We hire out remotely operated underwater vehicles, with crews, to inspect and repair piers, pipelines and wellheads.
We want a work-class vehicle with one five-function arm, which our own workshop can build and mend.

1. Volume: 12 a year. Aim for EUR 90,000 each in parts and bought units.
2. The workshop is a small machine and sheet-plastics shop. It has no money for steel moulds or dies, and two fitters do all the assembly.
3. Rated for 800 m in sea water, IP68. Every dry housing is tested at 100 bar.
4. It runs on our existing tether: 800 m long, 19 mm thick, two 6 mm² power cores and signal pairs. The surface supply is 400 V DC; allow 4.1 kW at the vehicle.
5. Thrust: 50 kgf ahead, 30 kgf sideways, 30 kgf up or down.
6. The arm holds 10 kg anywhere in its reach, reaches 500 mm from its mounting, and grips with 300 N at the jaw tips.
7. It feeds our hand tools with oil at 140 bar through 1/8 inch quick couplings.
8. The arm and everything that drives it come off together for jobs that don't need them.
9. A colour zoom camera turns 120° side to side and 100° up and down, with lamps that follow it. A second, fixed camera looks ahead.
10. It carries our sonar (92 mm across, 169 high) and acoustic beacon (58 across, 135 high), both guarded against knocks.
11. Without the arm it fits a launch cradle 1,100 long, 800 wide and 850 mm high. It weighs at most 165 kg in air and lifts from one crane hook.
12. It floats level, and rises slowly if power fails.
13. On deck, one technician changes a thruster, the camera head or the main electronics within an hour, leaving the other units in place.

**Design reasoning**

**What 800 m and 800 m of cable ask**

At 800 m the sea presses with 1,025 × 9.81 × 800 = 8.0 MPa; the test asks 10. Anything dry needs a thick wall, so I keep dry volumes few and round, and fill the rest with oil at sea pressure.

The tether's two cores have about 4.7 ohm. At 12 A they lose 56 V, so 344 V arrives, which is 4.1 kW. Six thrusters at 1.5 A, the pump at 2 A and the 24 V converter at 0.7 A draw 11.7 A together.

**A plate to hang things from, and a skid to leave behind**

Item 13 settles the layout. Thrusters, camera head and electronics all hang by screws from one top plate, so each comes off downward with the float in place. A closed hull would need opening for every repair.

The plate is 40 mm polypropylene. Aluminium of the same stiffness would be 40 × (1.4/69)^⅓ = 11 mm thick. In water it weighs about 18 kg per m², where polypropylene lifts about 5. Making up that 23 kg takes 34 litres of foam per m². The side frames (20 mm) and deck (25 mm) are polypropylene too. All are routed from sheet, which needs no tooling and asks only for inside corners that a cutter can reach.

The arm, pump, valves and oil tank stand on a separate skid. Six stainless link plates join it to the vehicle, three a side.

**Lift without loading the cover**

Buoyancy foam of 0.35 g/cm³ lifts about 0.68 kg a litre. Three routed slabs, 131 mm high together, lie on the top plate, and five plugs fill windows in it. Six M8 bolts with 50 mm washers take the lift into the plate. The fairing then only has to keep its shape: 3 mm ASA with 3° draft, vacuum-formed over a plug. Hand lamination would cost the fitters' time, and an injection mould is ruled out.

**Thrust from six equal units**

Two thrusters ahead and two across would give 34 kgf each way at 17 kgf a unit, short of 50. Four set at 45° give 48, also short. Four at 30° to the keel give 4 × 17 × cos 30° = 59 ahead and 4 × 17 × sin 30° = 34 sideways. Two upright units in wells through the float give 34 up or down. Deck, planks and shelf are cut away under their jets.

Each motor delivers 1.45 N m at 2,850 rpm, or 433 W. An ideal ducted 120 mm propeller needs 316 W for 17 kgf, so 17 asks for 73% efficiency, which is high. The brief's own figures need at most 15 kgf a unit, or 60%.

A dry motor would put 8.0 MPa on its 12 mm seal track: 0.9 kN along the shaft, over five times the thrust. So the thrusters are full of oil, held 0.4 bar above the sea by a compensator. Two lip seals run on a ceramic sleeve and two 6000 bearings carry the shaft. The price aim decides that we turn the aluminium housings ourselves round a bought geared motor. The nozzles are printed in nylon powder, since 72 a year won't pay for a mould.

**The one large dry housing**

Converter, fuses and control board share an aluminium tube, 150 mm outside and 130 inside. At 10 MPa its hoop stress is 2 × 10 × 75²/(75² − 65²) = 80 MPa. At the 139 mm O-ring seat, taken as a long tube, it is 142, against about 275 at yield. Taken as simply supported plates, the dome's 18 mm end sees 1.24 × 10 × (60/18)² = 138 and the 26 mm cap 1.24 × 10 × (68/26)² = 85, doubled to 170 at the edge of the tether's hole. The contents slide out on a chassis fixed to the cap, which also takes the converter's heat to the sea.

**A camera head that balances**

The camera sits on one side of the tilt shaft and two lamps on the other. The camera reaches 58 mm ahead of the axis and 77 behind it. Even if its roughly 2.5 kg hung 50 mm off, it would ask 1.2 N m of the 4 available. The pan motor stands inside the hollow spindle, which saves height. Pan stops on a pin in a slot; tilt has no hard stop and relies on its potentiometer. Lamp and camera housings are turned in stainless 316, with sapphire windows.

**An arm on the tools' oil**

The hand tools need 140 bar anyway, so the arm uses the same pump. Electric joints would add five sealed motors.

The slew axis lies fore and aft, with shoulder and elbow pins across it. Swung fully sideways, 10 kg hangs 483 mm off the slew axis: 47 N m, plus an estimated 13 for the arm in air. A 20/10 mm cylinder pulls 3,300 N. On its shortest lever, 22.4 mm, that leaves 66 N m after a tenth for friction. A 16/8 cylinder would leave 42. With the arm's plane tipped to its 55° limit, the shoulder needs about 51 N m of 76 and the elbow 23 of 46.

The upper arm is two 14 mm polyethylene plates. A ram's 4,400 N push puts 13 MPa on polyethylene at a 12 mm pin, which would creep. A 3 mm stainless lattice on each plate therefore takes the force from pin to pin.

A separate roll motor would lengthen the wrist, so the forearm is its housing. A bought 9.3 cm³ rotor set makes 21 N m at 140 bar; about 11 should be left after friction. Leakage grows with the cube of the rotors' end gap, and milled depths scatter by more than the gap allows. The fitter therefore gauges each motor and picks a shim that leaves 0.02 to 0.03 mm.

The jaw cylinder gives 1,900 N. At 22 mm from the pivots that is 950 × 22/63 = 332 N at each tip.

**Leads, hoses and corrosion**

Each thruster, each camera, the head's motors and the sonar have their own plug on the housing's cap. The four lamps share one, and so do the skid and two sensors on the deck. Below the sensors' branch the skid's lead has a second plug, screwed to the deck, since parting it at the cap would cut off the sensors too. The oil manifold has a self-sealing coupling for each unit, so one thruster comes off without draining the rest. Leads and hoses run side by side, tied to mounts under the top plate. The head's leads hang in two loops, one for pan and one for tilt. Zinc anodes on the thrusters, the housing, the arm and the camera's clamp guard their aluminium against the stainless parts.

**Building and mending it**

Sealed units are built and tested first, then hung under the top plate. Side frames, deck and fenders follow, then foam and fairing. The skid is built apart, and the vehicle is set down on it. On deck, a level thruster is two screws, a plug, a coupling and some cable ties. The head and the housing have four screws each, and the housing 13 plugs. The head's screws are M6 × 30, threaded all along; M6 × 35 might be threaded for only 24 mm, and would then push 2 mm of plain shank into the tapped plastic.

**Check against the brief**

1. Price: not costed. Routed sheet, turned thruster housings and the formed fairing serve it, but all parts and bought units must be priced against the EUR 90,000 before release.
2. Workshop: met on tooling if the fenders' hollow rubber section comes from stock; there are no other steel moulds or dies. Whether two fitters can assemble 12 a year has to be timed on the trial vehicle.
3. 800 m: to be tested at 100 bar on every housing. The large housing's stresses, at most 170 of 275 MPa, allow it.
4. Power: not shown yet. Steady running takes 11.7 A of 12, under 3% spare on estimated draws. Left alone, peaks would reach 24 A, or 6.9 kW, well over the 4.1 allowed. Each thruster's driver is therefore limited to 1.55 A, so that 6 × 1.55 + 2.7 = 12 A; thrust then builds up more slowly. That leaves nothing over, so what pump and converter really draw, also as the pump starts, is still to be measured; if it is more, the drivers' limit must come down.
5. Thrust: to be tested. 59, 34 and 34 kgf rest on an optimistic propeller, and the last two also on equal thrust in reverse. Under item 4's limit, driver, motor and gears must also pass on 433 of 1.55 × 344 = 533 W, or 81%, which is high for a motor running in oil.
6. Arm: reach met, 609 mm from the slew box's face. The joints' torque covers 10 kg everywhere; the structure is to be proof-loaded. Grip met on paper at 332 N.
7. Tool oil: missed as drawn. The pump gives 140 bar, but filter, valves and hoses take some of it once oil flows, and the flow is only 1.8 l/min. The pump must give 140 plus that loss, which is to be measured, with filter and valve pack rated for it and arm and tools still held at 140. Item 4 leaves it no more power, so the flow drops further. What flow the hand tools need is a question for the buyer, still open.
8. Removable arm: missed in part. The skid unbolts at its six link plates, and its lead parts at the plug on the deck, while the depth gauge and the oil level sensor stay connected. But without the skid's weight the vehicle needs ballast, and how much, and where it is fixed, has still to be worked out.
9. Camera: met, 140° and 120°; two lamps follow it, and a fixed camera looks ahead from the nose.
10. Sonar and beacon: both fit, each under a steel ring on four posts, 170 mm up over the sonar's 169 and 143 over the beacon's 135. What knock the 8 mm posts take has yet to be worked out.
11. Size: met, 970 × 720 × 752 mm without the tether. Mass: met; the budget is 135 kg, and my estimate with the real foam is nearer 147. The lift is to be proof-loaded.
12. Trim: missed as drawn. I estimate 0.4 kg of spare lift but 4° bow down, to be trimmed in a pool by moving foam from stern to bow, allowing for the 3.6 kg less that fresh water lifts. A full load in the jaws tips it further, and sinks it if power fails. A heavy load must therefore carry its own float, up to 10 / 0.68 = 15 litres of foam, which is bulky in front of the camera. The model below still lacks what items 7, 8 and 12 call for, and I won't release it for the yearly 12 before all of that is settled, the trim on a trial vehicle.
13. Service time: to be tested.

One more weak spot: the roll slows under load as oil leaks past the rotors; by how much, the first motor must show on the bench before release.

design.py (build123d, millimetres) builds the pieces and their assembly, and ends with product, the parts list, where each made piece names the folder of its shop programs. Its other words: bodies: what moves as one, the first standing still; joins: how the copies of a body hold; joints: a tree, each at 0 in the pose drawn; stops: copies that meet at the end of a range; loops: pins that close a linkage; couples: gears, screws, belts and cables; cables: drawn only; order: each copy with the way it comes from, and how far; show: about six seconds of the product at work; yearly: how many are made in a year; spec: the ratings, loads, sizes and flows of such a product; drives: what moves each axis; tools: tool points with their payload; balances: it walks, flies, swims or balances. Part 1 of 5:

FILE: design.py
"""Underwater vehicle on its arm skid. x points to port, y aft, z up; the skid stands on z = 0."""

import functools
import math
from collections import defaultdict

from build123d import *


# ---- Frame
LENGTH, WIDTH = 992, 720
FENDER_T, FENDER_BEVEL, FENDER_END, FENDER_SINK, FENDER_HOLLOW = 22, 8, 126, 9, (12, 16)
HALF_L, HALF_W, CORNER_R = LENGTH / 2 - FENDER_T, WIDTH / 2 - FENDER_T, 30
PLATE_T, EDGE_R = 20, 3
SIDE_OUT = 335
SIDE_IN = SIDE_OUT - PLATE_T
SIDE_END, SIDE_TOE, RAIL_H, SILL_Z, POST_W = 466, -300, 33, 228, 40
STRUT_LOW, STRUT_HIGH = 20, 92  # the struts' edges rise at 45 degrees from these heights amidships
SKID_H, TOP_Z, TOP_T = 176, 538, 40
FLOAT_Z = TOP_Z + TOP_T
DECK_Z, DECK_T, DECK_EAR, DECK_BAY, DECK_REAR = 212, 25, (246, -300), -208, 445
DECK_SCREW_Z = DECK_Z - DECK_T / 2
JET_X, JET_REAR = (138, 284), 82  # deck, planks and shelf keep out of the upright thrusters' jets
DECK_SCREWS = [-219 + 150 * k for k in range(5)]
LINKS, LINK_PIN_Z, LINK_T = DECK_SCREWS[::2], 148, 3
TOP_SCREWS = (-420, -140, 140, 420)
FENDER_SIDE_SCREWS = [-434 + 210 * k for k in range(5)]
FENDER_FRONT_SCREWS = (156, 278)
NOSE_MOUTH, NOSE_BACK, NOSE_Y, NOSE_R = 104, 46, -430, 25
CLEAT_W, CLEAT_T, CLEAT_ENDS = 45, 20, (-178, 165)
CLEAT_X, CLEAT_SCREWS, CLEAT_SIDE_SCREWS = SIDE_IN - CLEAT_W / 2, (-132, -30, 72), (-155, 145)
CLEAT_SCREW_Z = DECK_Z + 8
GUARD_D, GUARD_WALL, GUARD_X, GUARD_ENDS, GUARD_BOLTS = 25, 2, 290, (-168, -388), (-285, -190)
GUARD_R, GUARD_ARCH, GUARD_ARCH_R, SLEEVE_T, SLEEVE_HALF = 55, 9, 600, 2, 208
GUARD_Z, GUARD_PLUG_L = DECK_Z - DECK_T - GUARD_D / 2, 130

# ---- Float
FLOAT_H, SKIN, DRAFT, RIM_GAP = 135, 3, 3, 0.5
BROW, CROWN, STERN_H = 68, (-394, 215), 82  # height of the front wall; ends of the flat top; height of the stern wall
WELL, WELL_D, WELL_R, WELL_DEPTH, LIP_R = (212, 10), 156, 72, 26, 12
TROUGH_Y, TROUGH_L, TROUGH_W = 35, 210, 84
FOAM_T, FOAM_GAP, FOAM_SIDE, FOAM_REAR, FOAM_BEVEL = (65, 35, 31), 9, 328, 345, 14  # the foam ends short of the stern, to level the vehicle against the arm's weight
FOAM_PLUGS, FOAM_PLUG = [(x, -200, 0) for x in (-250, -140, 250)] + [(s * 215, -400, 90) for s in (-1, 1)], (80, 160, 25)  # x, y and turn: they fill windows in the top plate
PILLARS, PILLAR_D = [(s * x, y) for x, y in ((72, -330), (250, 130)) for s in (-1, 1)], 20
FLOAT_BOLTS, FLOAT_BOLT_HOLE, FLOAT_WASHER = [(s * x, y) for x, y in ((255, -325), (100, -85), (150, 260)) for s in (-1, 1)], 10, (50, 2)
SONAR, SONAR_D, SONAR_H, SONAR_PCD, SONAR_SCREW = (122, -240), 92, 170, 110, 28
BEACON, BEACON_D, BEACON_H, BEACON_PCD = (-244, 395), 58, 143, 78
STROBE, STROBE_D, STROBE_H = (0, 420), 44, 142
POST_D, POST_TURN, RING_T = 8, 60, 4
LIFT_Y, LIFT_H, TETHER_Y, TETHER_D, TETHER_RISE = -20, 78, 45, 19, 35
TETHER_SCREWS, GLAND_L = [(x, y) for x in (-24, 24) for y in (-34, 34)], 10

# ---- Thrusters: z runs from the middle of the nozzle to the end of the motor
VECTOR, THRUSTER_Z, UPRIGHT_Z = 30, 455, 590
BOW_NOZZLE, STERN_NOZZLE = (242, -216), (182, 328)
NOZZLE_D, NOZZLE_BORE, NOZZLE_L, NOZZLE_RIM, PROP_D = 150, 124, 70, 10, 120  # the rim stands so far ahead of the struts
CAN_D, CAN_Z, CAN_SEAM, CAN_END, CAN_THREAD = 50, 48, 165, 200, 40
STRUT_Z, STRUT_SEAT, LEAD_Z, OIL_Z, PORT_FLAT, PORT_ENDS = 27, 71, 177, 192, 23.2, (167, 197.5)
CAP_CAVITY, CAP_FLOOR, BLEED_Z, BLEED_FLAT, BOND_X, NOSE_ANODE = 31, 187, 181, 12, -9, (0, 21, 22)
THRUSTER_SEAL, SLEEVE_L = (12, 19, 5), 20  # two seals, back to back with grease between, run on a ceramic sleeve
NOSE_Z, SPIGOT_END, BEARING_Z, DRIVE_PIN_Z, HUB_END, SPINNER_THREAD = 13, 62, (32, 48), 8, -16, 17
CAN_BORE, CAN_MOUTH, MOTOR_END, DRIVER_END, CAP_SEAL, CAP_LOCK = 38.4, 40, 152, 170, (35.5, 155.5), (36, 161)  # the cap's two grooves: floor and place
SADDLE_Z, SADDLE_T, SADDLE_SCREW, SADDLE_EAR, SLIT, LUG = 110, 25, 42, 15, 6, 16
MOTOR_PIN = (16, 0, SPIGOT_END)  # takes the motor's torque into the nose
BRACKET_SCREWS = [(s * 18, WELL_D / 2 + 18) for s in (-1, 1)]
HEX_AF = 6  # the thrusters' and the pan motor drive through this hexagon

# ---- Pan and tilt head: z runs up from the tilt axis
HEAD_Y, TILT_Z, TILT, PAN_SWING, TILT_SWING = -315, 350, 10, 70, 60
COLUMN_D, COLUMN_BORE, COLUMN_ENDS, COLUMN_FLAT, COLUMN_SEAM, COLUMN_FOOT = 76, 52, (-32, 162), 33.5, 25, 68
PLUG_THREAD, CAP_SPIGOT, CAP_ENDS, PAN_BEARINGS, PAN_SEAL, PAN_LIP = 56, 58, (133, 178), (134, 163), (55, 155), (42, 55, 7)
HEAD_LEAD_Z, HEAD_OIL_Z, HEAD_LEAD_FLAT, HEAD_FLAT_ENDS, STEADY, DRAIN_SINK = 76, 96, 36.5, (64, 104), (52, 60), 3
COLUMN_WAY, COLUMN_WEB, CAP_PCD, STOP_PIN_D, STOP_SLOT = 42, (112, 122), 66, 6, 8  # the pan motor hangs through the web
PAN_MOTOR_D, PAN_MOTOR_L, PAN_FACE, PAN_MOTOR_PCD, PAN_PILOT = 32, 98, 168, 26, 20  # the gearmotor stands in a cup, inside the hollow spindle
CUP_D, CUP_T, CUP_PCD, SPINDLE_BORE, SPINDLE_END, SNAP_RING = 34.5, 3, 50, 35.5, 130, (38.5, 2.3, 1.5)  # the ring's groove, width and thickness
HEAD_TIE_Z, TILT_FLOAT, ZOOM_ANODE = 34, 1.5, (10, 46, 0)
FLANGE_D, FLANGE_T, FLANGE_SCREWS = 104, 9, [(x, y) for x in (-39, 39) for y in (-24, 24)]
BOSS_D, BOSS_THREAD, BOSS_ENDS, TILT_SHAFT_END, TILT_SHAFT_AF = 36, 24, (25, 49), 50, 7
ZOOM_X, ZOOM_AHEAD, ZOOM_D, ZOOM_L, ZOOM_THREAD, ZOOM_GLASS, ZOOM_PCD = 106, 58, 70, 135, 68, 10, 51
ZOOM_CLAMP_T, ZOOM_LUG, ZOOM_SLIT, ZOOM_SET_X = 18, 14, -115, 58
LAMP_X, LAMP_AHEAD, LAMP_HEIGHTS = 92, 56, (22, -42)
LAMP_PLATE_T, LAMP_TABS, TAB_W, TAB_H, TAB_SCREW, BRACKET_WAIST = 4, (50, -10), 16, 26, 19, 17

# ---- Lamps and navigation camera: z runs forward to the bezel's face
LAMP_D, LAMP_L, BEZEL_D, BEZEL_L, LAMP_THREAD, LIP, LAMP_GLASS = 42, 90, 57, 30, 50, 4, 8
LED_D, LED_PCD, LED_RECESS, BOARD_T, PAD_T, WIRE_HOLE = 36, 28, 7, 1.6, 0.3, 8
LAMP_CLAMP_T, LAMP_CLAMP_BASE, LAMP_GRIP, LAMP_SLIT, NOTCH = 20, 36, 74, -90, (3, 1.5)
LAMP_BORE, ZOOM_BORE, SEAT_T, SEAT_TIGHT = 37, 56, 7, 0.05  # an aluminium seat, pressed down to a shoulder, carries each board
LAMP_BOLT, LAMP_DIP = (-344, 402), 20
NAV_Y, NAV_Z, NAV_SLOT, NAV_GRIP, NAV_SCREW, NAV_EAR = -450, 568, (30, -245), 70, 42, 23
CONNECTOR_L, TETHER_PLUG_L, PENETRATOR_L, ELBOW_RISE, ELBOW_L = 52, 65, 24, 45, 40
NIPPLE_L, OIL_PLUG_L, OIL_HOSE_D = 16, 36, 6

# ---- Electronics housing, hung under the top plate with its cap forward: z runs out of the tube's mouth
POD, POD_D, POD_BORE, POD_L, DOME_H, DOME_T, POD_CAP_T, POD_PCD = (0, 95, 445), 150, 130, 285, 32, 18, 20, 143
CRADLES, CRADLE_SCREW, CRADLE_WALL, CRADLE_EAR, CRADLE_LUG, DOME_THREAD = (130, 260), 97, 12, 25, 8, 134
PORT_R, PORT_NAMES = 57, ["port upright", "port stern", "port bow", "starboard bow", "starboard stern", "starboard upright", "skid", "zoom", "navigation", "head", "lamps", "sonar"]
DRIVE_PORTS = 7  # so many of them, from the first, carry the supply's voltage and are keyed apart from the rest
PORT_ANGLES = {name: 15 + 30 * k for k, name in enumerate(PORT_NAMES)}  # one ring round the tether's port, so that each sleeve is free on two sides
POD_SPIGOT, CHASSIS_T, CHASSIS_W, CHASSIS_NECK, CHASSIS_L, CHASSIS_Y, CHASSIS_FLANGE, GUIDE_T = 6, 4, 100, 56, 250, -18, 28, 6
POD_SEAT, POD_SEAL_DEPTH = POD_BORE + 1, 1.6  # the mouth is bored clear of the drawn tube's scatter
FLANGE_HOLES, FLANGE_REACH = (-16, 16), 19  # across both of the chassis's flanges, and from the outside of their bends
PCB_L, PCB_W, PCB_AT, STANDOFF_H = 150, 90, 165, 8
PCB_HOLES = [(x, y) for x in (-70, 0, 70) for y in (-40, 40)]
SOCKETS = {"surface": (-68, -3), "supply": (66, -2), "sonar": (-20, -39), "leak": (-11, -39), "pan": (8, -39), "tilt": (25, -39), "head lamps": (43, -39), "side lamps": (54, -39),
           "skid": (-20, 39), "zoom": (8, 39), "navigation": (25, 39), "pump": (43, 39), "video": (54, 39),
           **{name: (-60 + 12.5 * min(k, 5 - k), -39 if k < 3 else 39) for k, name in enumerate(PORT_NAMES[:6])}}
EARTH_STUD, VENT, ANODES = (0, 32), (-32, 6), (210, 330)
PROBE, PROBE_D, PROBE_L, PROBE_STUD = (0, -58), 10, 8, 6  # the leak probe, at the foot of the cap, where water gathers first
# Place along the chassis, side (1: above), size, and pitches of the screws
MODULES = {"Converter": (63, -1, (104, 62, 18), (94, 52)), "Pump relay": (158, -1, (58, 45, 23), (48, 0)), "Video driver": (216, -1, (44, 40, 15), (34, 0)), "Fuse block": (54, 1, (60, 92, 24), (44, 80))}

# ---- Leads and oil hoses, tied side by side to mounts under the top plate
MOUNT_H, BOTH, TO_PORT, TO_STARBOARD = 10, (1, -1), (1,), (-1,)
# Sides, place and heading as on the port side, and the diameters that lie in the tie, from right to left
TIES = {"waist": (BOTH, (66, -165), -90, (7, 6)), "bow": (BOTH, (62, -275), -90, (6, 7, 6)), "nose": (BOTH, (95, -386), -60, (6, 7, 6)), "front": (BOTH, (168, -452), -5, (6, 7, 6)),
        "corner": (BOTH, (305, -420), 80, (6,)), "lamp": (BOTH, (300, -345), 100, (6,)), "stern": (BOTH, (70, 30), 90, (6, 7)), "sonar": (TO_PORT, (88, -165), -80, (7,)),
        "well": (TO_STARBOARD, (89, 45), 90, (10, 6)), "cradle": (TO_STARBOARD, (126, 140), 85, (10, 6)), "quarter": (TO_STARBOARD, (120, 290), 90, (6,)), "transom": (TO_STARBOARD, (170, 452), 0, (6,))}
HEAD_LEADS, COLUMN_LEADS = (7, 6, 9, 7, 7), (7, 7, 7)  # under the oil manifold, and on the column's back
OIL_BLOCK, OIL_BLOCK_Y, OIL_GALLERY, OIL_BLOCK_SCREW = (96, 32, 28), -150, (5, 14), (27, -5)  # the gallery's and the screws' places in it
OIL_PORTS = {"compensator": (-36, 1), "starboard stern": (-18, 1), "starboard upright": (0, 1), "port upright": (18, 1), "port stern": (36, 1),
             "starboard bow": (-36, -1), "fill": (-18, -1), "head": (18, -1), "port bow": (36, -1)}  # place, and 1 if it points aft

# ---- Deck fittings and skid
COMPENSATOR, DEPTH_GAUGE = (-166, 395), (-10, -40)
SKID_PLUG, SKID_PLUG_ENDS, SKID_PLUG_Z = (-120, 70), (30, -55), 28  # the skid's lead parts here; its ends and the height of its axis
PLANKS = {"front": (-350, -218), "middle": (-10, 215), "rear": (320, 460)}
PLANK_SCREWS = {"front": (-341, -232), "middle": (5, 90, 117, 195), "rear": (345, 435)}
BEARER_X, BEARER_T, BEARER_H, BEARER_ENDS = 65, 60, 140, (-233, 400)
BEARER_SCREWS, COVER_ENDS = (130, 360), (90, 380)
TRIM, TRIM_T, TRIM_COUNT, TRIM_SCREW = (250, 420), 20, 4, 35
PUMP_Z, PUMP_D, PUMP_BOLTS = 80, 110, (90, 320)
SHELF_X, SHELF_ENDS, SHELF_SCREWS, RESERVOIR = 299, (-135, 180), (48, 140), (262, -105)
VALVES, FILTER, COUPLINGS, PLUGS = (-230, 385), (-270, 150), (268, -250), (285, -318)
FOOT_SCREW = 18  # half the pitch of the two screws under each bought unit

# ---- Arm: x runs along each link, z along its pins
SLEW, SLEW_ANGLE, SHOULDER_ANGLE, ELBOW_ANGLE = (-265, -337, 87), 10, 30, 32
BOX_X, BOX_H, BOX_PIN, BOX_TIES = (-310, -50), 140, (-83, 108), (-298, -232, -62)
NUT_BAR_W, NUT_BAR_T, NUT_BAR_SLOT = 15, 8, 12  # the box's bolts run through it into two steel bars, sunk in the plank's underside
HOSE_SLOT, HOSE_D = (-290, -240, 43, 57), 5
HOSE_LOOP = [(-8, -62, -13), (30, -95, -15), (78, -116, -15), (130, -120, -15), (166, -104, -12), (186, -84, -9)]  # middle of the bundle, beside the upper arm
HOSE_ENDS = [[(-42, -24, -10, 9, 3, 4), (-5, -20, 7, 9, -3, 3)], [(-28, -33, -9, 5, 1, 1), (11, -25, 6, 7, 3, 7)],  # places and headings past the elbow's pin, up to the wrist's fittings
             [(-18, -30, 0, 9, 3, 2), (16, -15, 12, 7, 5, 5)], [(-35, -38, 10, 3, 1, 1), (15, -12, 19, 7, 8, 0)]]
HOSE_SPREAD = Vector(0, -2, 5)  # from one hose of the bundle to the next
STRIP_SCREWS, STRIP_H, TIE_T = (-287, -170), 22, 3
GAP, ARM_T, LATTICE_T, LATTICE_BOSS, PIN_D, SPIGOT_D, ANCHOR_D, EYE_D = 58, 14, 3, 15, 16, 12, 22, 10
LINK_H = GAP - 2
SLEW_D, BUSH_D, BUSH_RECESS, END_PLAY, KNUCKLE_X, SHAFT_END, KNUCKLE_PIN_X = 25, 32, 6, 0.4, 32, 72, 52
CRANK_R, CRANK_ANGLE, CRANK_T, CRANK_FLAT, TONGUE = 40, 80, 20, (16, -56), 10
SHOULDER_X, UPPER_L, APEX, RAM_PIN = 100, 232, (64, 73), (190, 0)
SHOULDER_LEVER, ELBOW_LEVER = (47, -41), (37, 46.5)  # radius and angle of the rods' pins: each ram bottoms at both ends of its joint's range
ARM_PINS = [(0, 0), RAM_PIN, (UPPER_L, 0), APEX]
RAM_D, RAM_SHUT, RAM_STROKE, RAM_BARREL, RAM_PISTON, EYE_W, RAM_PORTS = 28, 149, 66, 120, (20, 14), 20, (26, 42)
RAM_PULL = 3300  # newtons: 20 bore and 10 rod at 140 bar; it pushes with 4400
FOREARM_L, WRIST_W, WRIST_L, MANIFOLD_H, BOLT_SINK = 74, 76, 56, 16, 7
WRIST_BOLTS = [(x, y) for x in (-31, 31) for y in (-20, 20)]
MANIFOLD_SCREWS = [(x, z) for x in (-22, 22) for z in (24, 50)]
FITTINGS, FITTING_H, FITTING_L, FITTING_AF, MANIFOLD_BACK = (-27, -9, 9, 27), 9.5, 26, 10, 4  # an open spanner goes between them
ROLL_WAY, OPEN_WAY, SHUT_WAY, ROLL_X, GALLERY_Y, GALLERY_D = 14, 34, 42, 24.5, 12, 3.5  # where the oil goes down into the wrist block
GALLERIES = [(-ROLL_X, ROLL_WAY), (FITTINGS[1], SHUT_WAY), (FITTINGS[2], OPEN_WAY), (ROLL_X, ROLL_WAY)]
WRIST_PLUGS = [(-1, ROLL_WAY), (1, ROLL_WAY), (-1, SHUT_WAY)]  # the lines are bled here
# The roll motor is built into the forearm: a gerotor of four and five lobes, 9.3 cm3 a turn
LOBES, LOBE_PCD, LOBE_D, ECCENTRIC, ROTOR_D, ROTOR_L, ROTOR_PLAY, ROTOR_CUP = 5, 42, 19.2, 2.8, 40, 24, 0.03, (47, 20)
ROTOR_SHIM = 0.2  # under the port plate; its thickness is chosen for each motor, and sets the rotors' end play
TIP_PLAY = 0.01  # between the lobes of the two rotors, which seal one port from the other
ROTOR_SHAFT_D, ROTOR_KEY, ROTOR_BUSH_D, ROTOR_BUSH_L, ROTOR_SEAL, ROLL_HEX = 12, (4, 20), 14, (15, 8), (17, 6.6), 10  # the seal's groove: diameter and place
PORT_PLATE, PORT_SPIGOT, PORT_RECESS, PORT_DOWEL, PORT_WAY, SKIRT_GAP = (72, 53, 10), 4, 51.2, (31, 0), 4, 0.3
KIDNEY_ANGLE, KIDNEY_HALF, KIDNEY_W, KIDNEY_DEPTH, FOREARM_BACK, SPINDLE_Z, REAR_SEAT = 86, 44, 5, 4, 38, 11, (16, 24)
JOURNALS, ROLL_BUSH_D, ROLL_BUSH_L, UNION_SEALS, UNION_GROOVE, OIL_GROOVE_D, UNION_BORE = (25, 30), (28, 32), 8, (30, 38, 46), (35, 2.2), 34.5, 30.2
JAW_BORE, JAW_ROD_D, JAW_FLOOR, JAW_STROKE, PISTON_L, GLAND_D, GLAND_SEAT, GLAND_SPIGOT = 16, 8, 59, 23, 10, 28, 90, 16
NECK_D, NECK_END, YOKE_L, YOKE_W, YOKE_SCREW = 42, 102, 18, 62, (111, 24)
YOKE_BOLTS, YOKE_DOWEL = [(x, y) for x in (-5.5, 5.5) for y in (-16.5, 16.5)], 17.5
KNUCKLE_ANODE, FOREARM_ANODE, YOKE_ANODE = (-58, 19, -19), (63, WRIST_W / 2, 10), (0, YOKE_W / 2, 116.5)
PIVOT, FINGER_T, JAW_GAP, CHEEK_T, LEVER_ANGLE, JAW_PIN_D = (140, 22), 20, 21, 6, 18.5, 6
EAR_PINS = [(143, 46), (156, 50)]
JAW_PIN_Z = PIVOT[0] - PIVOT[1] * math.tan(math.radians(LEVER_ANGLE))
JAW_SHUT, GLAND_Z = PIVOT[0] - JAW_STROKE / 2, JAW_FLOOR + PISTON_L + JAW_STROKE  # the pin's place with the piston on the floor; the face that stops the piston when open
JAW_ROD_L, JAW_FLATS = JAW_SHUT - JAW_FLOOR - PISTON_L, (6, 14)

# ---- Metric threads and fits
PITCH = {2.5: 0.45, 3: 0.5, 4: 0.7, 5: 0.8, 6: 1, 8: 1.25, 10: 1.5, 12: 1.75, 20: 1.5, 24: 1.5}
CLEAR = {2.5: 2.9, 3: 3.4, 4: 4.5, 5: 5.5, 6: 6.6, 8: 9, 12: 13.5}
TAP_DRILL = {2.5: 2.05, 3: 2.5, 4: 3.3, 5: 4.2, 6: 5, 8: 6.8, 10: 8.5, 12: 10.2, 20: 18.5, 24: 22.5}
FINE, RELIEF, RUN = 1.5, 2.5, 0.06  # pitch of the housings' threads, width of their reliefs, running clearance
TIGHT = 0.015  # bearings' seats are this much under size
CORD, SEAL_SEAT, SEAL_STEP = 1.5, 1.2, 1.1  # O-rings are squeezed 20%; a step on the spigot backs them against the sea
RADIAL_CORD, GROOVE_W, GROOVE_DEPTH = 1.8, 2.4, 1.5  # O-rings in grooves are squeezed 17 to 19%
THREAD_START, LEAD_IN = SEAL_STEP + RELIEF, 0.5
BEARINGS = {"6000": (10, 15.1, 26, 8), "6800": (10, 12.9, 19, 5), "6808": (40, 43.7, 52, 7)}  # bore, inner ring, outside, width
X, Y, Z = Vector(1, 0, 0), Vector(0, 1, 0), Vector(0, 0, 1)


def polar(r, angle):
    return r * math.cos(math.radians(angle)), r * math.sin(math.radians(angle))


def circle_of(pcd, count, turn=0, centre=(0, 0)):
    return [tuple(c + p for c, p in zip(centre, polar(pcd / 2, turn + 360 * k / count))) for k in range(count)]


def level(spots, z):
    return [(p[0], p[1], z) for p in map(tuple, spots)]


def at(origin=(0, 0, 0), z=Z, x=None):
    """A place whose z axis points along z."""
    return Plane(origin, x_dir=x or (Y if abs(Vector(z).normalized().X) > 0.99 else X - Vector(z).normalized() * Vector(z).normalized().X), z_dir=z).location


def outline(corners, z=0):
    """A face through corners (x, y) or (x, y, radius)."""
    spots, ends = [Vector(c[0], c[1], z) for c in corners], []
    for k, (corner, p) in enumerate(zip(corners, spots)):
        if len(corner) < 3 or not corner[2]:
            ends.append((p,))
            continue
        a, b = (spots[k - 1] - p).normalized(), (spots[(k + 1) % len(spots)] - p).normalized()
        half, r = math.acos(a.dot(b)) / 2, corner[2]
        ends.append((p + a * (r / math.tan(half)), p + (a + b).normalized() * (r / math.sin(half) - r), p + b * (r / math.tan(half))))
    edges = []
    for here, after in zip(ends, ends[1:] + ends[:1]):
        edges += [Edge.make_three_point_arc(*here)] if len(here) > 1 else []
        edges += [Edge.make_line(here[-1], after[0])] if (here[-1] - after[0]).length > 1e-6 else []
    return Face(Wire(edges))


def hull(circles, z=0):
    """The face inside a band round circles (x, y, radius), listed anticlockwise."""
    ways = [math.degrees(math.atan2(b[1] - a[1], b[0] - a[0]) - math.acos((a[2] - b[2]) / math.dist(a[:2], b[:2]))) for a, b in zip(circles, circles[1:] + circles[:1])]
    on = lambda c, angle: Vector(c[0], c[1], z) + Vector(*polar(c[2], angle))
    edges = []
    for k, c in enumerate(circles):
        start, end = ways[k - 1], ways[k]
        edges += [Edge.make_three_point_arc(on(c, start), on(c, start + (end - start) % 360 / 2), on(c, end)), Edge.make_line(on(c, end), on(circles[(k + 1) % len(circles)], end))]
    return Face(Wire(edges))


def oblong(x0, x1, y0, y1, r=0, z=0):
    return outline([(x0, y0, r), (x1, y0, r), (x1, y1, r), (x0, y1, r)], z)


def disc(d, centre=(0, 0), z=0):
    return Face(Wire.make_circle(d / 2, Plane((*centre, z))))


def arc_slot(r, middle, half, width, z=0):
    """A slot whose end centres lie half an angle to each side of middle."""
    on = lambda radius, angle: Vector(*polar(radius, middle + angle), z)
    out, inner = r + width / 2, r - width / 2
    tip = lambda s: on(r, s * half) + Vector(*polar(width / 2, middle + s * (half + 90)))
    return Face(Wire([Edge.make_three_point_arc(*p) for p in ((on(out, -half), on(out, 0), on(out, half)), (on(out, half), tip(1), on(inner, half)),
                                                              (on(inner, half), on(inner, 0), on(inner, -half)), (on(inner, -half), tip(-1), on(out, -half)))]))


def mirrored(half):
    """Corners of a whole outline from those of its +x half."""
    return half + [(-c[0], *c[1:]) for c in reversed(half)]


def section(corners):
    """A turned profile from corners (diameter, z) or (diameter, z, radius)."""
    return outline([(c[0] / 2, *c[1:]) for c in corners]).moved(Plane.XZ.location)


def groove(d, floor, z, width=GROOVE_W):
    """Corners of a square groove in diameter d, centred on z, with z rising."""
    return [(d, z - width / 2), (floor, z - width / 2), (floor, z + width / 2), (d, z + width / 2)]


def pad(faces, height, mode=Mode.ADD):
    extrude(faces, height, dir=Z, mode=mode)


def pocket(faces, height):
    pad(faces, height, Mode.SUBTRACT)


holes = []  # each hole as it is cut, for the machines' programs


def bore(points, way, corners, **sizes):
    holes.extend(dict(sizes, at=Vector(p), way=way) for p in points)
    cutter = Solid.revolve(section([(d, -depth) for d, depth in corners]), 360, Axis.Z)
    add([cutter.moved(at(p, -way)) for p in points], mode=Mode.SUBTRACT)


def drill(points, d, depth, way=-Z, head=None, sink=0, blind=False):
    """Plain holes. head: diameter and depth of a counterbore; sink: diameter of a 90 degree countersink."""
    mouth = [(head[0], 0), head, (d, head[1])] if head else [(sink, 0), (d, (sink - d) / 2)] if sink else [(d, 0)]
    bore(points, way, [(0, 0), *mouth, (d, depth), (0, depth + 0.3 * d * blind)], d=d, depth=depth, head=head, sink=sink, blind=blind)


def tap(points, d, depth, way=-Z, through=False):
    """Tapped holes; a blind one is drilled three pitches deeper than its thread."""
    core, deep = TAP_DRILL[d], depth + 3 * PITCH[d]
    bore(points, way, [(0, 0), (d, 0), (d, depth), *([(0, depth)] if through else [(core, depth), (core, deep), (0, deep + 0.3 * core)])],
         d=core, depth=depth if through else deep, tap=d, tap_depth=depth, blind=not through)


def lead_in(spot, d, way):
    """A chamfer on the mouth of a bore."""
    bore([spot], way, [(0, 0), (d + 2 * LEAD_IN, 0), (d, LEAD_IN), (0, LEAD_IN)], d=d, lead=True)


def hexagon(af, z0, z1, mode=Mode.ADD):
    pad(outline(circle_of(af / math.cos(math.pi / 6), 6), z0), z1 - z0, mode)


def rod(d, start, way, length, mode=Mode.ADD):
    add(Solid.make_cylinder(d / 2, length, Plane(start, z_dir=way)), mode=mode)


def round_edges(part, radius):
    flats = part.faces().filter_by(Plane.XY).group_by(Axis.Z)
    fillet([e for f in flats[0] + flats[-1] for e in f.edges()], radius)


def turned(corners):
    with BuildPart() as part:
        revolve(section(corners), Axis.Z)
    return part.part


def collar(bore_d, outside, length, z=0, edge=0.3):
    return turned([(bore_d, z), (outside - 2 * edge, z), (outside, z + edge), (outside, z + length - edge), (outside - 2 * edge, z + length), (bore_d, z + length)])


def slit_ring(bore_d, wall, thickness, base, lug=LUG, turn=0, reach=4):
    """A clamp round the origin: base is its outline toward +y; a screw draws the slit shut, which lies at -y unless it is turned."""
    r, side = bore_d / 2, Rot(0, 0, turn)
    pad([disc(bore_d + 2 * wall), outline(base), oblong(-lug, lug, -r - wall - reach - 7, 0, 3).moved(side)], thickness)
    pocket([disc(bore_d), oblong(-SLIT / 2, SLIT / 2, -r - wall - reach - 8, 0).moved(side)], thickness)
    head, way = clamp_screw(bore_d, wall, thickness, lug, turn, reach).position, -Vector(*polar(1, turn))
    drill([head], CLEAR[5], lug, way)
    tap([head + way * lug], 5, lug, way, through=True)


def blend_corners(part, radius):
    """Rounds the sharp upright inside corners, as the cutter leaves them."""
    solid, inside = part.part, []
    for edge in part.edges().filter_by(GeomType.LINE).filter_by(Axis.Z):
        around = [solid.is_inside(edge @ 0.37 + Vector(*polar(0.3, 7 + 10 * k))) for k in range(36)]
        inside += [edge] * (19 < sum(around) < 36)
    fillet(inside, radius)


def clamp_screw(bore_d, wall, thickness, lug=LUG, turn=0, reach=4):
    return Rot(0, 0, turn) * at((lug, -bore_d / 2 - wall - reach, thickness / 2), X)


# ================================================================ Frame
# The side plates lie with x aft and y up, at the heights that they have in the vehicle.
def make_side_frame():
    rail, post = TOP_Z - RAIL_H, SIDE_END - POST_W
    with BuildPart() as part:
        pad(outline([(SIDE_TOE, SKID_H, 6), (SIDE_END, SKID_H, 32), (SIDE_END, TOP_Z, 6), (-SIDE_END, TOP_Z, 6), (-SIDE_END, SIDE_END + STRUT_LOW, 45),
                     (-242, 242 + STRUT_LOW, 62), (SIDE_TOE, 204, 14)]), PLATE_T)
        pocket(outline(mirrored([(SILL_Z - STRUT_HIGH, SILL_Z, 25), (rail - STRUT_HIGH, rail, 40)])), PLATE_T)
        pocket(outline([(SILL_Z - STRUT_LOW, SILL_Z, 10), (post, SILL_Z, 20), (post, post + STRUT_LOW, 10)]), PLATE_T)
        round_edges(part, EDGE_R)
        drill([(y, DECK_SCREW_Z, PLATE_T) for y in DECK_SCREWS], CLEAR[8], PLATE_T)
        drill([(y, CLEAT_SCREW_Z, PLATE_T) for y in CLEAT_SIDE_SCREWS], CLEAR[5], PLATE_T)
        drill([(*LAMP_BOLT, PLATE_T)], CLEAR[6], PLATE_T)
        tap([(y, TOP_Z, PLATE_T / 2) for y in TOP_SCREWS], 8, 24, -Y)
    return part.part


def unit_screws(centre, z, along=X, half=FOOT_SCREW):
    """The two screws under a bought unit."""
    return [Vector(*centre, z) + along * (s * half) for s in (-1, 1)]


def make_deck():
    (ear_x, ear_y), sill = DECK_EAR, CLEAT_X - CLEAT_W / 2 - 2
    window = [(65, -90, 35), (sill, -90, 35), (sill, JET_REAR, 45), (JET_X[0] + 24, JET_REAR, 45), (JET_X[0] - 6, 30, 25), (65, 30, 30)]
    with BuildPart() as part:
        pad(outline(mirrored([(ear_x - 12, DECK_BAY, 55), (ear_x, ear_y, 8), (SIDE_IN, ear_y, 6), (SIDE_IN, DECK_REAR, 6)])), DECK_T)
        pocket([outline([(s * x, y, r) for x, y, r in window][::s]) for s in (-1, 1)] + [oblong(-255, 255, 130, 345, 40)], DECK_T)
        round_edges(part, EDGE_R)
        for s in (-1, 1):
            tap([(s * SIDE_IN, y, DECK_T / 2) for y in DECK_SCREWS], 8, 22, X * -s)
            drill([(s * GUARD_X, y, DECK_T) for y in GUARD_BOLTS], CLEAR[6], DECK_T)
            tap([(s * CLEAT_X, y, DECK_T) for y in CLEAT_SCREWS], 6, DECK_T, through=True)
        drill(unit_screws(COMPENSATOR, DECK_T, Y) + unit_screws(DEPTH_GAUGE, DECK_T) + unit_screws(SKID_PLUG, DECK_T, Y), CLEAR[6], DECK_T)
    return part.part


def plan(inset=0, z=0):
    """The outline of the top plate, with the recess in its nose."""
    w, l, lean = HALF_W - inset, HALF_L - inset, inset * 0.35
    return outline(mirrored([(NOSE_BACK + lean, NOSE_Y + inset, NOSE_R + inset), (NOSE_MOUTH + lean, -l, 12), (w, -l, CORNER_R - inset), (w, l, CORNER_R - inset)]), z)


def wells(d):
    return [disc(d, (s * WELL[0], WELL[1])) for s in (-1, 1)]


def thruster_places():
    """Each thruster's place and hand. Its y points to what it hangs from."""
    places = {}
    for side, s in (("port", 1), ("starboard", -1)):
        for end, (x, y), inward in (("bow", BOW_NOZZLE, 1), ("stern", STERN_NOZZLE, -1)):
            way = Vector(*polar(1, -90 - s * inward * VECTOR))
            places[f"{side} {end}"] = at((s * x, y, THRUSTER_Z), way, Z.cross(way)), s * inward
        places[f"{side} upright"] = at((s * WELL[0], WELL[1], UPRIGHT_Z), -Z, Y * -s), s
    return places


def point(place, *p):
    return (place * Location(Vector(*p))).position


def hanger_screws(name):
    place = thruster_places()[name][0]
    local = [(x, y, 0) for x, y in BRACKET_SCREWS] if "upright" in name else [(s * SADDLE_SCREW, 0, SADDLE_Z + SADDLE_T / 2) for s in (-1, 1)]
    return [(point(place, *p).X, point(place, *p).Y) for p in local]


FRAME_SCREWS = [(s * (SIDE_IN + PLATE_T / 2), y) for s in (-1, 1) for y in TOP_SCREWS]
HEAD_SCREWS = [(x, HEAD_Y + y) for x, y in FLANGE_SCREWS]
SONAR_POSTS, BEACON_POSTS = circle_of(SONAR_PCD, 4, POST_TURN, SONAR), circle_of(BEACON_PCD, 4, POST_TURN - 30, BEACON)
CRADLE_SCREWS = [(s * CRADLE_SCREW, y) for y in CRADLES for s in (-1, 1)]
NAV_SCREWS = [(s * NAV_SCREW, NAV_Y + NAV_GRIP) for s in (-1, 1)]
OIL_BLOCK_SCREWS = [(s * OIL_BLOCK_SCREW[0], OIL_BLOCK_Y + OIL_BLOCK_SCREW[1]) for s in (-1, 1)]
MOUNTS = {(name, s): at((s * x, y, TOP_Z), -Z, (s * polar(1, turn + 90)[0], polar(1, turn + 90)[1], 0)) for name, (sides, (x, y), turn, _) in TIES.items() for s in sides}
COUNTERBORE = {6: (19, 8), 8: (20, 10)}
PLUG_PLACES = [Pos(x, y) * Rot(0, 0, turn) for x, y, turn in FOAM_PLUGS]


def plug_window(gap):
    w, l, r = FOAM_PLUG
    return oblong(-w / 2 - gap, w / 2 + gap, -l / 2 - gap, l / 2 + gap, r + gap)


def make_top_plate():
    """Thrusters, head and electronics housing are bolted to it from below, so that each comes off with the float in place."""
    top = lambda spots: level(spots, TOP_T)
    with BuildPart() as part:
        pad(plan(), TOP_T)
        pocket(wells(WELL_D) + [oblong(-NAV_SLOT[0], NAV_SLOT[0], -HALF_L, NAV_SLOT[1], 12)], TOP_T)
        pocket([plug_window(1).moved(p) for p in PLUG_PLACES] + [oblong(-170, -45, 305, 435, 30), oblong(45, 290, 305, 435, 30)], TOP_T)
        pocket([disc(26, SONAR), hull([(0, TETHER_Y - 20, 16), (0, TETHER_Y, 16)])], TOP_T)  # the plugs of the sonar's and the termination's leads pass here
        drill(top(FRAME_SCREWS), CLEAR[8], TOP_T, head=COUNTERBORE[8])
        tap(level(HEAD_SCREWS + CRADLE_SCREWS + OIL_BLOCK_SCREWS + [p for name in thruster_places() for p in hanger_screws(name)], 0), 6, 29, Z)
        tap(level([mount.position for mount in MOUNTS.values()], 0), 5, 12, Z)
        drill(top(PILLARS + unit_screws(SONAR, 0, half=SONAR_SCREW) + unit_screws(BEACON, 0) + [STROBE]), CLEAR[6], TOP_T)
        drill([(x, TETHER_Y + y, TOP_T) for x, y in TETHER_SCREWS], CLEAR[8], TOP_T)
        drill(top(SONAR_POSTS + BEACON_POSTS), CLEAR[5], TOP_T)
        drill(top([(0, LIFT_Y)]), CLEAR[12], TOP_T)
        tap(top(NAV_SCREWS), 6, 20)
        tap(top(FLOAT_BOLTS), 8, 22)
        for s in (-1, 1):
            tap([(s * HALF_W, y, TOP_T / 2) for y in FENDER_SIDE_SCREWS], 6, 20, X * -s)
            tap([(s * x, -HALF_L, TOP_T / 2) for x in FENDER_FRONT_SCREWS], 6, 20, Y)
    return part.part


def make_oil_manifold():
    """One gallery, drilled from both ends, shares the compensator's oil among the six thrusters and the head."""
    (length, width, height), (gallery_y, gallery_z), (screw_x, screw_y) = OIL_BLOCK, OIL_GALLERY, OIL_BLOCK_SCREW
    with BuildPart() as part:
        pad(oblong(-length / 2, length / 2, -width / 2, width / 2, 3), height)
        drill([(s * screw_x, screw_y, height) for s in (-1, 1)], CLEAR[6], height)
        tap([(0, screw_y, 0)], 5, 12, Z)
        for s in (-1, 1):
            tap([(s * length / 2, gallery_y, gallery_z)], 5, 9.5, X * -s)
            drill([(s * length / 2, gallery_y, gallery_z)], 4, length / 2, X * -s, blind=True)
        for x, s in OIL_PORTS.values():
            tap([(x, s * width / 2, gallery_z)], 5, 8, Y * -s)
        drill([(x, -width / 2, gallery_z) for x, s in OIL_PORTS.values() if s < 0], 3, width / 2 + gallery_y, Y, blind=True)
    return part.part


def make_fender():
    """The port one; turned over, it is the starboard one."""
    w, l = WIDTH / 2, LENGTH / 2
    with BuildPart() as part:
        pad(outline([(FENDER_END, -l), (w, -l, CORNER_R + FENDER_T), (w, HALF_L - CORNER_R), (HALF_W, HALF_L - CORNER_R), (HALF_W, -HALF_L, CORNER_R), (FENDER_END, -HALF_L)], -TOP_T / 2), TOP_T)
        outer = [e for e in part.edges().filter_by(Plane.XY) if e.center().X > w - 1 or e.center().Y < 1 - l or e.geom_type == GeomType.CIRCLE and e.radius > CORNER_R + 1]
        chamfer(outer, FENDER_BEVEL)
        for spots, way in (([Vector(w, y) for y in FENDER_SIDE_SCREWS], -X), ([Vector(x, -l) for x in FENDER_FRONT_SCREWS], Y)):  # the screws' heads lie deep, clear of what it rubs on
            drill(spots, 16, FENDER_SINK - 0.5, way, blind=True)
            drill([p + way * FENDER_SINK for p in spots], CLEAR[6], FENDER_T - FENDER_SINK, way, sink=13.5)
        drill([(FENDER_END, -HALF_L - FENDER_SINK, 0)], *FENDER_HOLLOW, X, blind=True)  # the hollow of the section is drawn at its open end only
    return part.part


def make_deck_cleat():
    """The port one, lying on z = 0; the side screws' holes are tapped into both edges, so that it fits either side."""
    (front, rear), w = CLEAT_ENDS, CLEAT_W / 2
    with BuildPart() as part:
        pad(oblong(-w, w, front, rear), CLEAT_T)
        chamfer(part.edges().filter_by(Axis.Z), 8)
        drill([(0, y, CLEAT_T) for y in CLEAT_SCREWS], CLEAR[6], CLEAT_T, sink=13.5)
        for s in (-1, 1):
            tap([(s * w, y, CLEAT_SCREW_Z - DECK_Z) for y in CLEAT_SIDE_SCREWS], 5, 12, X * -s)
    return part.part


def guard_line(half=None):
    """The guard's centre line, or only its arch out to half."""
    rear, front = GUARD_ENDS
    crest = (0, front, GUARD_X * math.tan(math.radians(GUARD_ARCH)))
    if half:
        corners = [((s * half, front, crest[2] * (1 - half / GUARD_X)), 0) for s in (-1, 1)]
        corners.insert(1, (crest, GUARD_ARCH_R))
    else:
        corners = [((-GUARD_X, rear, 0), 0), ((-GUARD_X, front, 0), GUARD_R), (crest, GUARD_ARCH_R), ((GUARD_X, front, 0), GUARD_R), ((GUARD_X, rear, 0), 0)]
    spots, edges = [Vector(p) for p, _ in corners], []
    last = spots[0]
    for before, p, after, (_, r) in zip(spots, spots[1:], spots[2:], corners[1:]):
        a, b = (before - p).normalized(), (after - p).normalized()
        turn = math.acos(a.dot(b)) / 2
        start, end = p + a * (r / math.tan(turn)), p + b * (r / math.tan(turn))
        edges += [Edge.make_line(last, start), Edge.make_three_point_arc(start, p + (a + b).normalized() * (r / math.sin(turn) - r), end)]
        last = end
    return Wire(edges + [Edge.make_line(last, spots[-1])])


def hose_along(line, outside, inside):
    start = Plane(line @ 0, z_dir=line % 0)
    sweep(Face(Wire.make_circle(outside / 2, start), [Wire.make_circle(inside / 2, start)]), line)


def make_guard_tube():
    with BuildPart() as part:
        hose_along(guard_line(), GUARD_D, GUARD_D - 2 * GUARD_WALL)
        drill([(s * GUARD_X, y, GUARD_D) for s in (-1, 1) for y in GUARD_BOLTS], CLEAR[6], 2 * GUARD_D)
    return part.part


def make_guard_plug():  # closes the tube's end, and keeps its bolts from crushing it
    d = GUARD_D - 2 * GUARD_WALL - 0.4
    with BuildPart() as part:
        revolve(section([(0, -GUARD_PLUG_L), (d - 2, -GUARD_PLUG_L), (d, 1 - GUARD_PLUG_L), (d, 0), (GUARD_D - 1, 0), (GUARD_D - 1, 3), (GUARD_D - 3, 4), (0, 4)]), Axis.Z)
        drill([(d / 2, 0, y - GUARD_ENDS[0]) for y in GUARD_BOLTS], CLEAR[6], d, -X)
    return part.part


def make_guard_sleeve():
    with BuildPart() as part:
        hose_along(guard_line(SLEEVE_HALF), GUARD_D + 2 * SLEEVE_T, GUARD_D)
    return part.part

# ================================================================ Float
@functools.cache
def float_body(inset, skirt=0):
    """The solid under the fairing's outside (0) or inside (SKIN), standing on z = -skirt."""
    r, lean = CORNER_R, math.tan(math.radians(DRAFT))
    walls = [((s * HALF_W, 0, 0), (s, 0, lean)) for s in (-1, 1)] + [((0, s * HALF_L, 0), (0, s, lean)) for s in (-1, 1)]
    roofs = [((0, 0, FLOAT_H), (0, 0, 1)), ((0, CROWN[0], FLOAT_H), (0, BROW - FLOAT_H, HALF_L + CROWN[0])), ((0, CROWN[1], FLOAT_H), (0, FLOAT_H - STERN_H, HALF_L - CROWN[1]))]
    with BuildPart() as part:
        Box(2 * WIDTH, 2 * LENGTH, 4 * FLOAT_H)
        for origin, way in walls + roofs:
            split(bisect_by=Plane(origin, z_dir=way).offset(-r), keep=Keep.BOTTOM)
        offset(amount=r - inset, kind=Kind.ARC)
        split(bisect_by=Plane.XY.offset(-skirt), keep=Keep.TOP)
        slant = Vector(NOSE_MOUTH - NOSE_BACK, -HALF_L - NOSE_Y).normalized()
        corner = Vector(NOSE_BACK + inset * (1 - slant.X) / -slant.Y, NOSE_Y + inset)
        mouth = corner + slant * 120
        recess = outline(mirrored([(mouth.X, mouth.Y), (corner.X, corner.Y, NOSE_R + inset)]))
        extrude(recess, 2 * FLOAT_H, dir=(0, lean, 1), both=True, mode=Mode.SUBTRACT)
        fillet([e for e in part.edges(Select.NEW) if e.center().Z > 1 - skirt], LIP_R - inset)
        floor = FLOAT_H - WELL_DEPTH - inset
        for x, y, length, d in [(s * WELL[0], WELL[1], 0, 2 * WELL_R) for s in (-1, 1)] + [(0, TROUGH_Y, TROUGH_L - TROUGH_W, TROUGH_W)]:
            r_floor = d / 2 + inset - (WELL_DEPTH / 2 + inset) * lean
            bottom = hull([(x, y + s * length / 2, r_floor) for s in (-1, 1)], floor) if length else disc(2 * r_floor, (x, y), floor)
            add(Solid.extrude_taper(bottom, Z * 2 * WELL_DEPTH, -DRAFT), mode=Mode.SUBTRACT)
            near = lambda z: [e for e in part.edges() if abs(e.center().Z - z) < 0.01 and abs((e @ 0.5).X - x) < d / 2 + 5 and abs((e @ 0.5).Y - y) < (d + length) / 2 + 5]
            fillet(near(FLOAT_H - inset), LIP_R - inset)
            fillet(near(floor), 5 + inset)
    return part.part


def fairing_openings():
    """Diameter and place of each round opening that is routed from above."""
    return ([(2 * WELL_R - 14, (s * WELL[0], WELL[1])) for s in (-1, 1)] + [(SONAR_D + 3, SONAR), (BEACON_D + 3, BEACON), (STROBE_D + 3, STROBE)]
            + [(POST_D + 2, p) for p in SONAR_POSTS + BEACON_POSTS] + [(8, p) for p in PILLARS])


TROUGH_SLOT = [(0, TROUGH_Y + s * (TROUGH_L - TROUGH_W) / 2, TROUGH_W / 2 - 7) for s in (-1, 1)]
NAV_ARCH_D = BEZEL_D + 15


def make_fairing():
    with BuildPart() as part:
        add(float_body(0, -RIM_GAP))
        add(float_body(SKIN), mode=Mode.SUBTRACT)
        pocket([disc(d, p) for d, p in fairing_openings()] + [hull(TROUGH_SLOT)], 2 * FLOAT_H)
        rod(NAV_ARCH_D, (0, -HALF_L, NAV_Z - FLOAT_Z), Y, 70, Mode.SUBTRACT)
    return part.part


def foam_ways(well_d, trough_w):
    trough = hull([(x, y, trough_w / 2) for x, y, _ in TROUGH_SLOT])
    return wells(well_d) + [trough, disc(SONAR_D + 4, SONAR)] + [disc(PILLAR_D + 1, p) for p in PILLARS + SONAR_POSTS]


def make_lower_float():
    clamp = NAV_Y + NAV_GRIP
    with BuildPart() as part:
        pad(plan(FOAM_GAP), FOAM_T[0])
        pocket(foam_ways(WELL_D, TROUGH_W) + [oblong(-HALF_W, HALF_W, FOAM_REAR, HALF_L)], FOAM_T[0])
        pocket([oblong(-NAV_SLOT[0] - 3, NAV_SLOT[0] + 3, -HALF_L, NAV_SLOT[1], 12), oblong(-NAV_SCREW - 15, NAV_SCREW + 15, clamp - 16, clamp + 16, 9)], NAV_EAR + 12)
        drill(level(FLOAT_BOLTS, 0), FLOAT_BOLT_HOLE, FOAM_T[0], Z)
    return part.part


def make_middle_float():
    with BuildPart() as part:
        pad(outline(mirrored([(NOSE_BACK + 6, NOSE_Y + 10, 20), (NOSE_MOUTH - 14, NOSE_Y + 1, 20), (FOAM_SIDE, NOSE_Y + 1, 45), (FOAM_SIDE, 270, 20), (FOAM_SIDE - 30, FOAM_REAR, 20)])), FOAM_T[1])
        pocket(foam_ways(2 * WELL_R, TROUGH_W), FOAM_T[1])
        drill(level(FLOAT_BOLTS, FOAM_T[1]), FLOAT_BOLT_HOLE, FOAM_T[1])
    return part.part


def upper_float_face():
    return oblong(6 - FOAM_SIDE, FOAM_SIDE - 6, CROWN[0] - 8, CROWN[1] + 16, 32)


def make_upper_float():  # bevelled to fill the fairing's shoulders
    with BuildPart() as part:
        pad(upper_float_face(), FOAM_T[2])
        chamfer(part.edges().group_by(Axis.Z)[-1], FOAM_BEVEL)
        pocket(foam_ways(2 * (WELL_R + LIP_R), TROUGH_W + 2 * LIP_R) + [disc(FLOAT_WASHER[0] + 4, p) for p in FLOAT_BOLTS], FOAM_T[2])
    return part.part


def make_float_plug():
    with BuildPart() as part:
        pad(plug_window(0), TOP_T)
    return part.part


def pillar(d, height, thread, depth):
    with BuildPart() as part:
        revolve(section([(0, 0), (d - 1, 0), (d, 0.5), (d, height - 0.5), (d - 1, height), (0, height)]), Axis.Z)
        tap([(0, 0, height)], thread, depth)
        tap([(0, 0, 0)], thread, depth, Z)
    return part.part


def make_float_pillar():
    return pillar(PILLAR_D, FLOAT_H - SKIN, 6, 18)


def make_lift_post():
    return pillar(32, LIFT_H, 12, 26)


def make_sonar_post():
    return pillar(POST_D, SONAR_H, 5, 12)


def make_beacon_post():
    return pillar(POST_D, BEACON_H, 5, 12)


def guard_ring(pcd, outside):
    with BuildPart() as part:
        pad(disc(outside), RING_T)
        pocket(disc(pcd - 16), RING_T)
        drill([(x, y, RING_T) for x, y in circle_of(pcd, 4)], CLEAR[5], RING_T, sink=11.2)
    return part.part


def make_sonar_ring():
    return guard_ring(SONAR_PCD, 136)


def make_beacon_ring():
    return guard_ring(BEACON_PCD, 94)


# ================================================================ Thrusters
def female(thread, mouth, length, way=1):
    """Corners of a threaded mouth with the seat of its O-ring, from the face inward."""
    return [(thread + 5, mouth), (thread + 5, mouth + way * SEAL_SEAT), (thread, mouth + way * SEAL_SEAT), (thread, mouth + way * length), (thread - 1.6, mouth + way * length)]


def male(thread, shoulder, end):
    """Corners of a threaded spigot with the O-ring's step and the relief, from the shoulder to its end."""
    way = math.copysign(1, end - shoulder)
    step, start = shoulder + way * SEAL_STEP, shoulder + way * THREAD_START
    return [(thread + 1, shoulder), (thread + 1, step), (thread - 2.4, step), (thread - 2.4, start), (thread, start), (thread, end - way), (thread - 2, end)]


def make_thruster_can():
    mouth = CAP_LOCK[1] - 2.5
    with BuildPart() as part:
        revolve(section([(CAN_D - 1, CAN_Z), *female(CAN_THREAD, CAN_Z, 15.4), (CAN_BORE, mouth - 1.5), (CAN_MOUTH, mouth), (CAN_MOUTH, CAN_SEAM), (CAN_D - 1, CAN_SEAM), (CAN_D, CAN_SEAM - 0.5), (CAN_D, CAN_Z + 0.5)]), Axis.Z)
        for s in (-1, 1):
            tap([(0, s * CAN_D / 2, CAP_LOCK[1])], 4, 7, Y * -s, through=True)
        drill([(CAN_D / 2, 0, 90)], 4, 3, -X, blind=True)  # for a hook spanner
    return part.part


def make_thruster_cap():
    """Pushed into the can without turning, so the wires don't twist; its spigot keeps the motor in. The lead and the oil hose seal on one flat, the bleed screw on the other."""
    end, fit = MOTOR_END + 0.2, CAN_BORE - 0.1
    with BuildPart() as part:
        revolve(section([(CAP_CAVITY, end), (fit - 1, end), (fit, end + 0.5), *groove(fit, *CAP_SEAL), *groove(fit, *CAP_LOCK, 4.2)[:3], (CAN_MOUTH - 0.1, CAP_LOCK[1] + 2.1), (CAN_MOUTH - 0.1, CAN_SEAM),
                         (CAN_D - 1, CAN_SEAM), (CAN_D, CAN_SEAM + 0.5), (CAN_D, CAN_END - 1.5), (CAN_D - 3, CAN_END), (0, CAN_END), (0, CAP_FLOOR), (CAP_CAVITY, CAP_FLOOR)]), Axis.Z)
        pocket(oblong(PORT_FLAT, CAN_D, -CAN_D, CAN_D, z=PORT_ENDS[0]), PORT_ENDS[1] - PORT_ENDS[0])
        tap([(PORT_FLAT, 0, LEAD_Z)], 10, 10, -X, through=True)
        # The oil's way in, the bleed screw and the earth screw
        tap([(PORT_FLAT, 0, OIL_Z)], 5, 9, -X)
        drill([(CAP_CAVITY / 2 - 3, 0, CAP_FLOOR)], 3, OIL_Z - CAP_FLOOR, Z, blind=True)
        pocket(oblong(-CAN_D, -PORT_FLAT, -CAN_D, CAN_D, z=BLEED_Z - BLEED_FLAT / 2), BLEED_FLAT)
        tap([(-PORT_FLAT, 0, BLEED_Z)], 5, 9, X, through=True)
        tap([(BOND_X, 0, CAP_FLOOR)], 4, 6.5, Z)
    return part.part


def make_thruster_nose():
    front, (track, seat, width) = BEARING_Z[0], THRUSTER_SEAL
    with BuildPart() as part:
        revolve(section([(seat + 0.6, NOSE_Z), (34, NOSE_Z), (42, NOSE_Z + 4), (42, 30), (CAN_D, 40), (CAN_D, CAN_Z), *male(CAN_THREAD, CAN_Z, SPIGOT_END),
                         (27, SPIGOT_END), (26 - TIGHT, SPIGOT_END - 0.5), (26 - TIGHT, front), (21, front), (21, front - 1), (track + 2, front - 1), (track + 2, NOSE_Z + 2 * width), (seat, NOSE_Z + 2 * width),
                         (seat, NOSE_Z + 0.5)]), Axis.Z)
        for x, y in circle_of(2, 4, 45):
            tap([(21 * x, 21 * y, STRUT_Z)], 5, 9, Vector(-x, -y, 0))
        tap([NOSE_ANODE], 4, 6.5, -Y)
        drill([MOTOR_PIN], 3.1, 5, blind=True)
    return part.part


def make_propeller_shaft():
    """Ahead of the front bearing's seat it is turned down, so that the bearing slides on freely; the sleeve follows it."""
    low, high, end, tip, slip = BEARING_Z[0] + 8, BEARING_Z[1], BEARING_Z[1] + 10, HUB_END - SPINNER_THREAD, 10 - RUN
    with BuildPart() as part:
        revolve(section([(0, tip), (6.4, tip), (8, tip + 0.8), (8, HUB_END - 1), (6, HUB_END - 1), (6, HUB_END + 1), (9, HUB_END + 1), (slip, HUB_END + 2), (slip, BEARING_Z[0]), (10, BEARING_Z[0] + 0.5),
                         (10, low), (14, low), (14, high), (10, high), (10, end - 0.5), (9, end), (0, end)]), Axis.Z)
        drill([(0, 0, end)], HEX_AF, 11, blind=True)
        hexagon(HEX_AF + RUN, end - 8, end, Mode.SUBTRACT)
        drill([(5, 0, DRIVE_PIN_Z)], 3, 10, -X)
    return part.part


def make_spinner():
    with BuildPart() as part:
        revolve(section([(0, HUB_END), (28, HUB_END), (28, HUB_END - 12, 30), (5, HUB_END - 32), (0, HUB_END - 32)]), Axis.Z)
        tap([(0, 0, HUB_END)], 8, SPINNER_THREAD + 2)
        tap([(14, 0, HUB_END - 5)], 4, 11, -X, through=True)
    return part.part


def make_nozzle():
    mouth = STRUT_Z + NOZZLE_RIM
    tail = mouth - NOZZLE_L
    with BuildPart() as part:
        revolve(section([(NOZZLE_BORE, mouth - 14, 18), (NOZZLE_BORE + 14, mouth, 4), (NOZZLE_D, mouth, 3), (NOZZLE_D, mouth - 27, 150), (NOZZLE_BORE + 10, tail, 1.5), (NOZZLE_BORE + 3, tail, 1.5),
                         (NOZZLE_BORE, tail + 25, 100)]), Axis.Z)
        for x, y in circle_of(2, 4, 45):
            drill([(NOZZLE_D / 2 * x, NOZZLE_D / 2 * y, STRUT_Z)], 6.3, 16, Vector(-x, -y, 0), head=(11, NOZZLE_D / 2 - STRUT_SEAT))
    return part.part


def propeller(hand):
    """Three blades of 95 mm pitch; the slot in the hub takes the drive pin."""
    with BuildPart() as part:
        for turn in (0, 120, 240):
            foils = []
            for r, chord, thick in ((11, 20, 4), (24, 32, 3.4), (38, 44, 2.8), (50, 42, 2.2), (PROP_D / 2 - 2.5, 24, 1.6)):
                rise = hand * math.degrees(math.atan(95 / (2 * math.pi * max(r, 18))))
                foils.append(Face(Wire.make_ellipse(chord / 2, thick / 2)).moved(Rot(0, 0, turn) * at((r, 0, -3), X, (0, *polar(1, rise)))))
            loft(foils)
        revolve(section([(0, HUB_END), (28, HUB_END), (28, NOSE_Z - 2), (0, NOSE_Z - 2)]), Axis.Z)
        pocket(disc(10, z=HUB_END), 40)
        pocket(oblong(-10.5, 10.5, -1.55, 1.55, z=DRIVE_PIN_Z - 1.5), 10)
    return part.part


def make_right_propeller():
    return propeller(1)


def make_left_propeller():
    return propeller(-1)


def make_nozzle_strut():
    with BuildPart() as part:
        revolve(section([(0, -58), (4, -58), (5, -57.5), (5, -50), (6, -50), (6, 0), (10, 0), (10, 3.5), (9, 4), (0, 4)]), Axis.Z)
        hexagon(3, 1.5, 4, Mode.SUBTRACT)
    return part.part


def make_saddle():
    top, reach = TOP_Z - THRUSTER_Z, SADDLE_SCREW + 10
    with BuildPart() as part:
        slit_ring(CAN_D, 8, SADDLE_T, mirrored([(20, 10), (20, top - SADDLE_EAR, 10), (reach, top - SADDLE_EAR, 1), (reach, top)]))
        blend_corners(part, 4)
        drill([(s * SADDLE_SCREW, top, SADDLE_T / 2) for s in (-1, 1)], CLEAR[6], SADDLE_EAR, -Y)
    return part.part


def make_well_bracket():
    root = WELL_D / 2
    with BuildPart() as part:
        slit_ring(CAN_D, 8, SADDLE_T, mirrored([(12, 10), (12, root - 10), (30, root + 4), (30, root + 32, 5)]))
        blend_corners(part, 4)
        drill(level(BRACKET_SCREWS, SADDLE_T), CLEAR[6], SADDLE_T)
    return part.part


def make_thruster_motor():  # gear, motor and driver, in that order; its pilot backs the rear bearing
    face, pilot = SPIGOT_END, BEARING_Z[1] + 8
    with BuildPart() as part:
        revolve(section([(8.2, face + 10), (8.2, face), (21, face), (21, pilot), (25.9, pilot), (25.9, face), (38, face), *groove(38, 36, face + 21, 2), (38, MOTOR_END), (30, MOTOR_END), (30, DRIVER_END),
                         (0, DRIVER_END), (0, face + 10)]), Axis.Z)
        rod(3, MOTOR_PIN, -Z, 4)
    return part.part


def make_thruster_motor_output():
    with BuildPart() as part:
        rod(8.1, (0, 0, SPIGOT_END - 1), Z, 10.9)
        hexagon(HEX_AF, SPIGOT_END - 11, SPIGOT_END - 1)
    return part.part
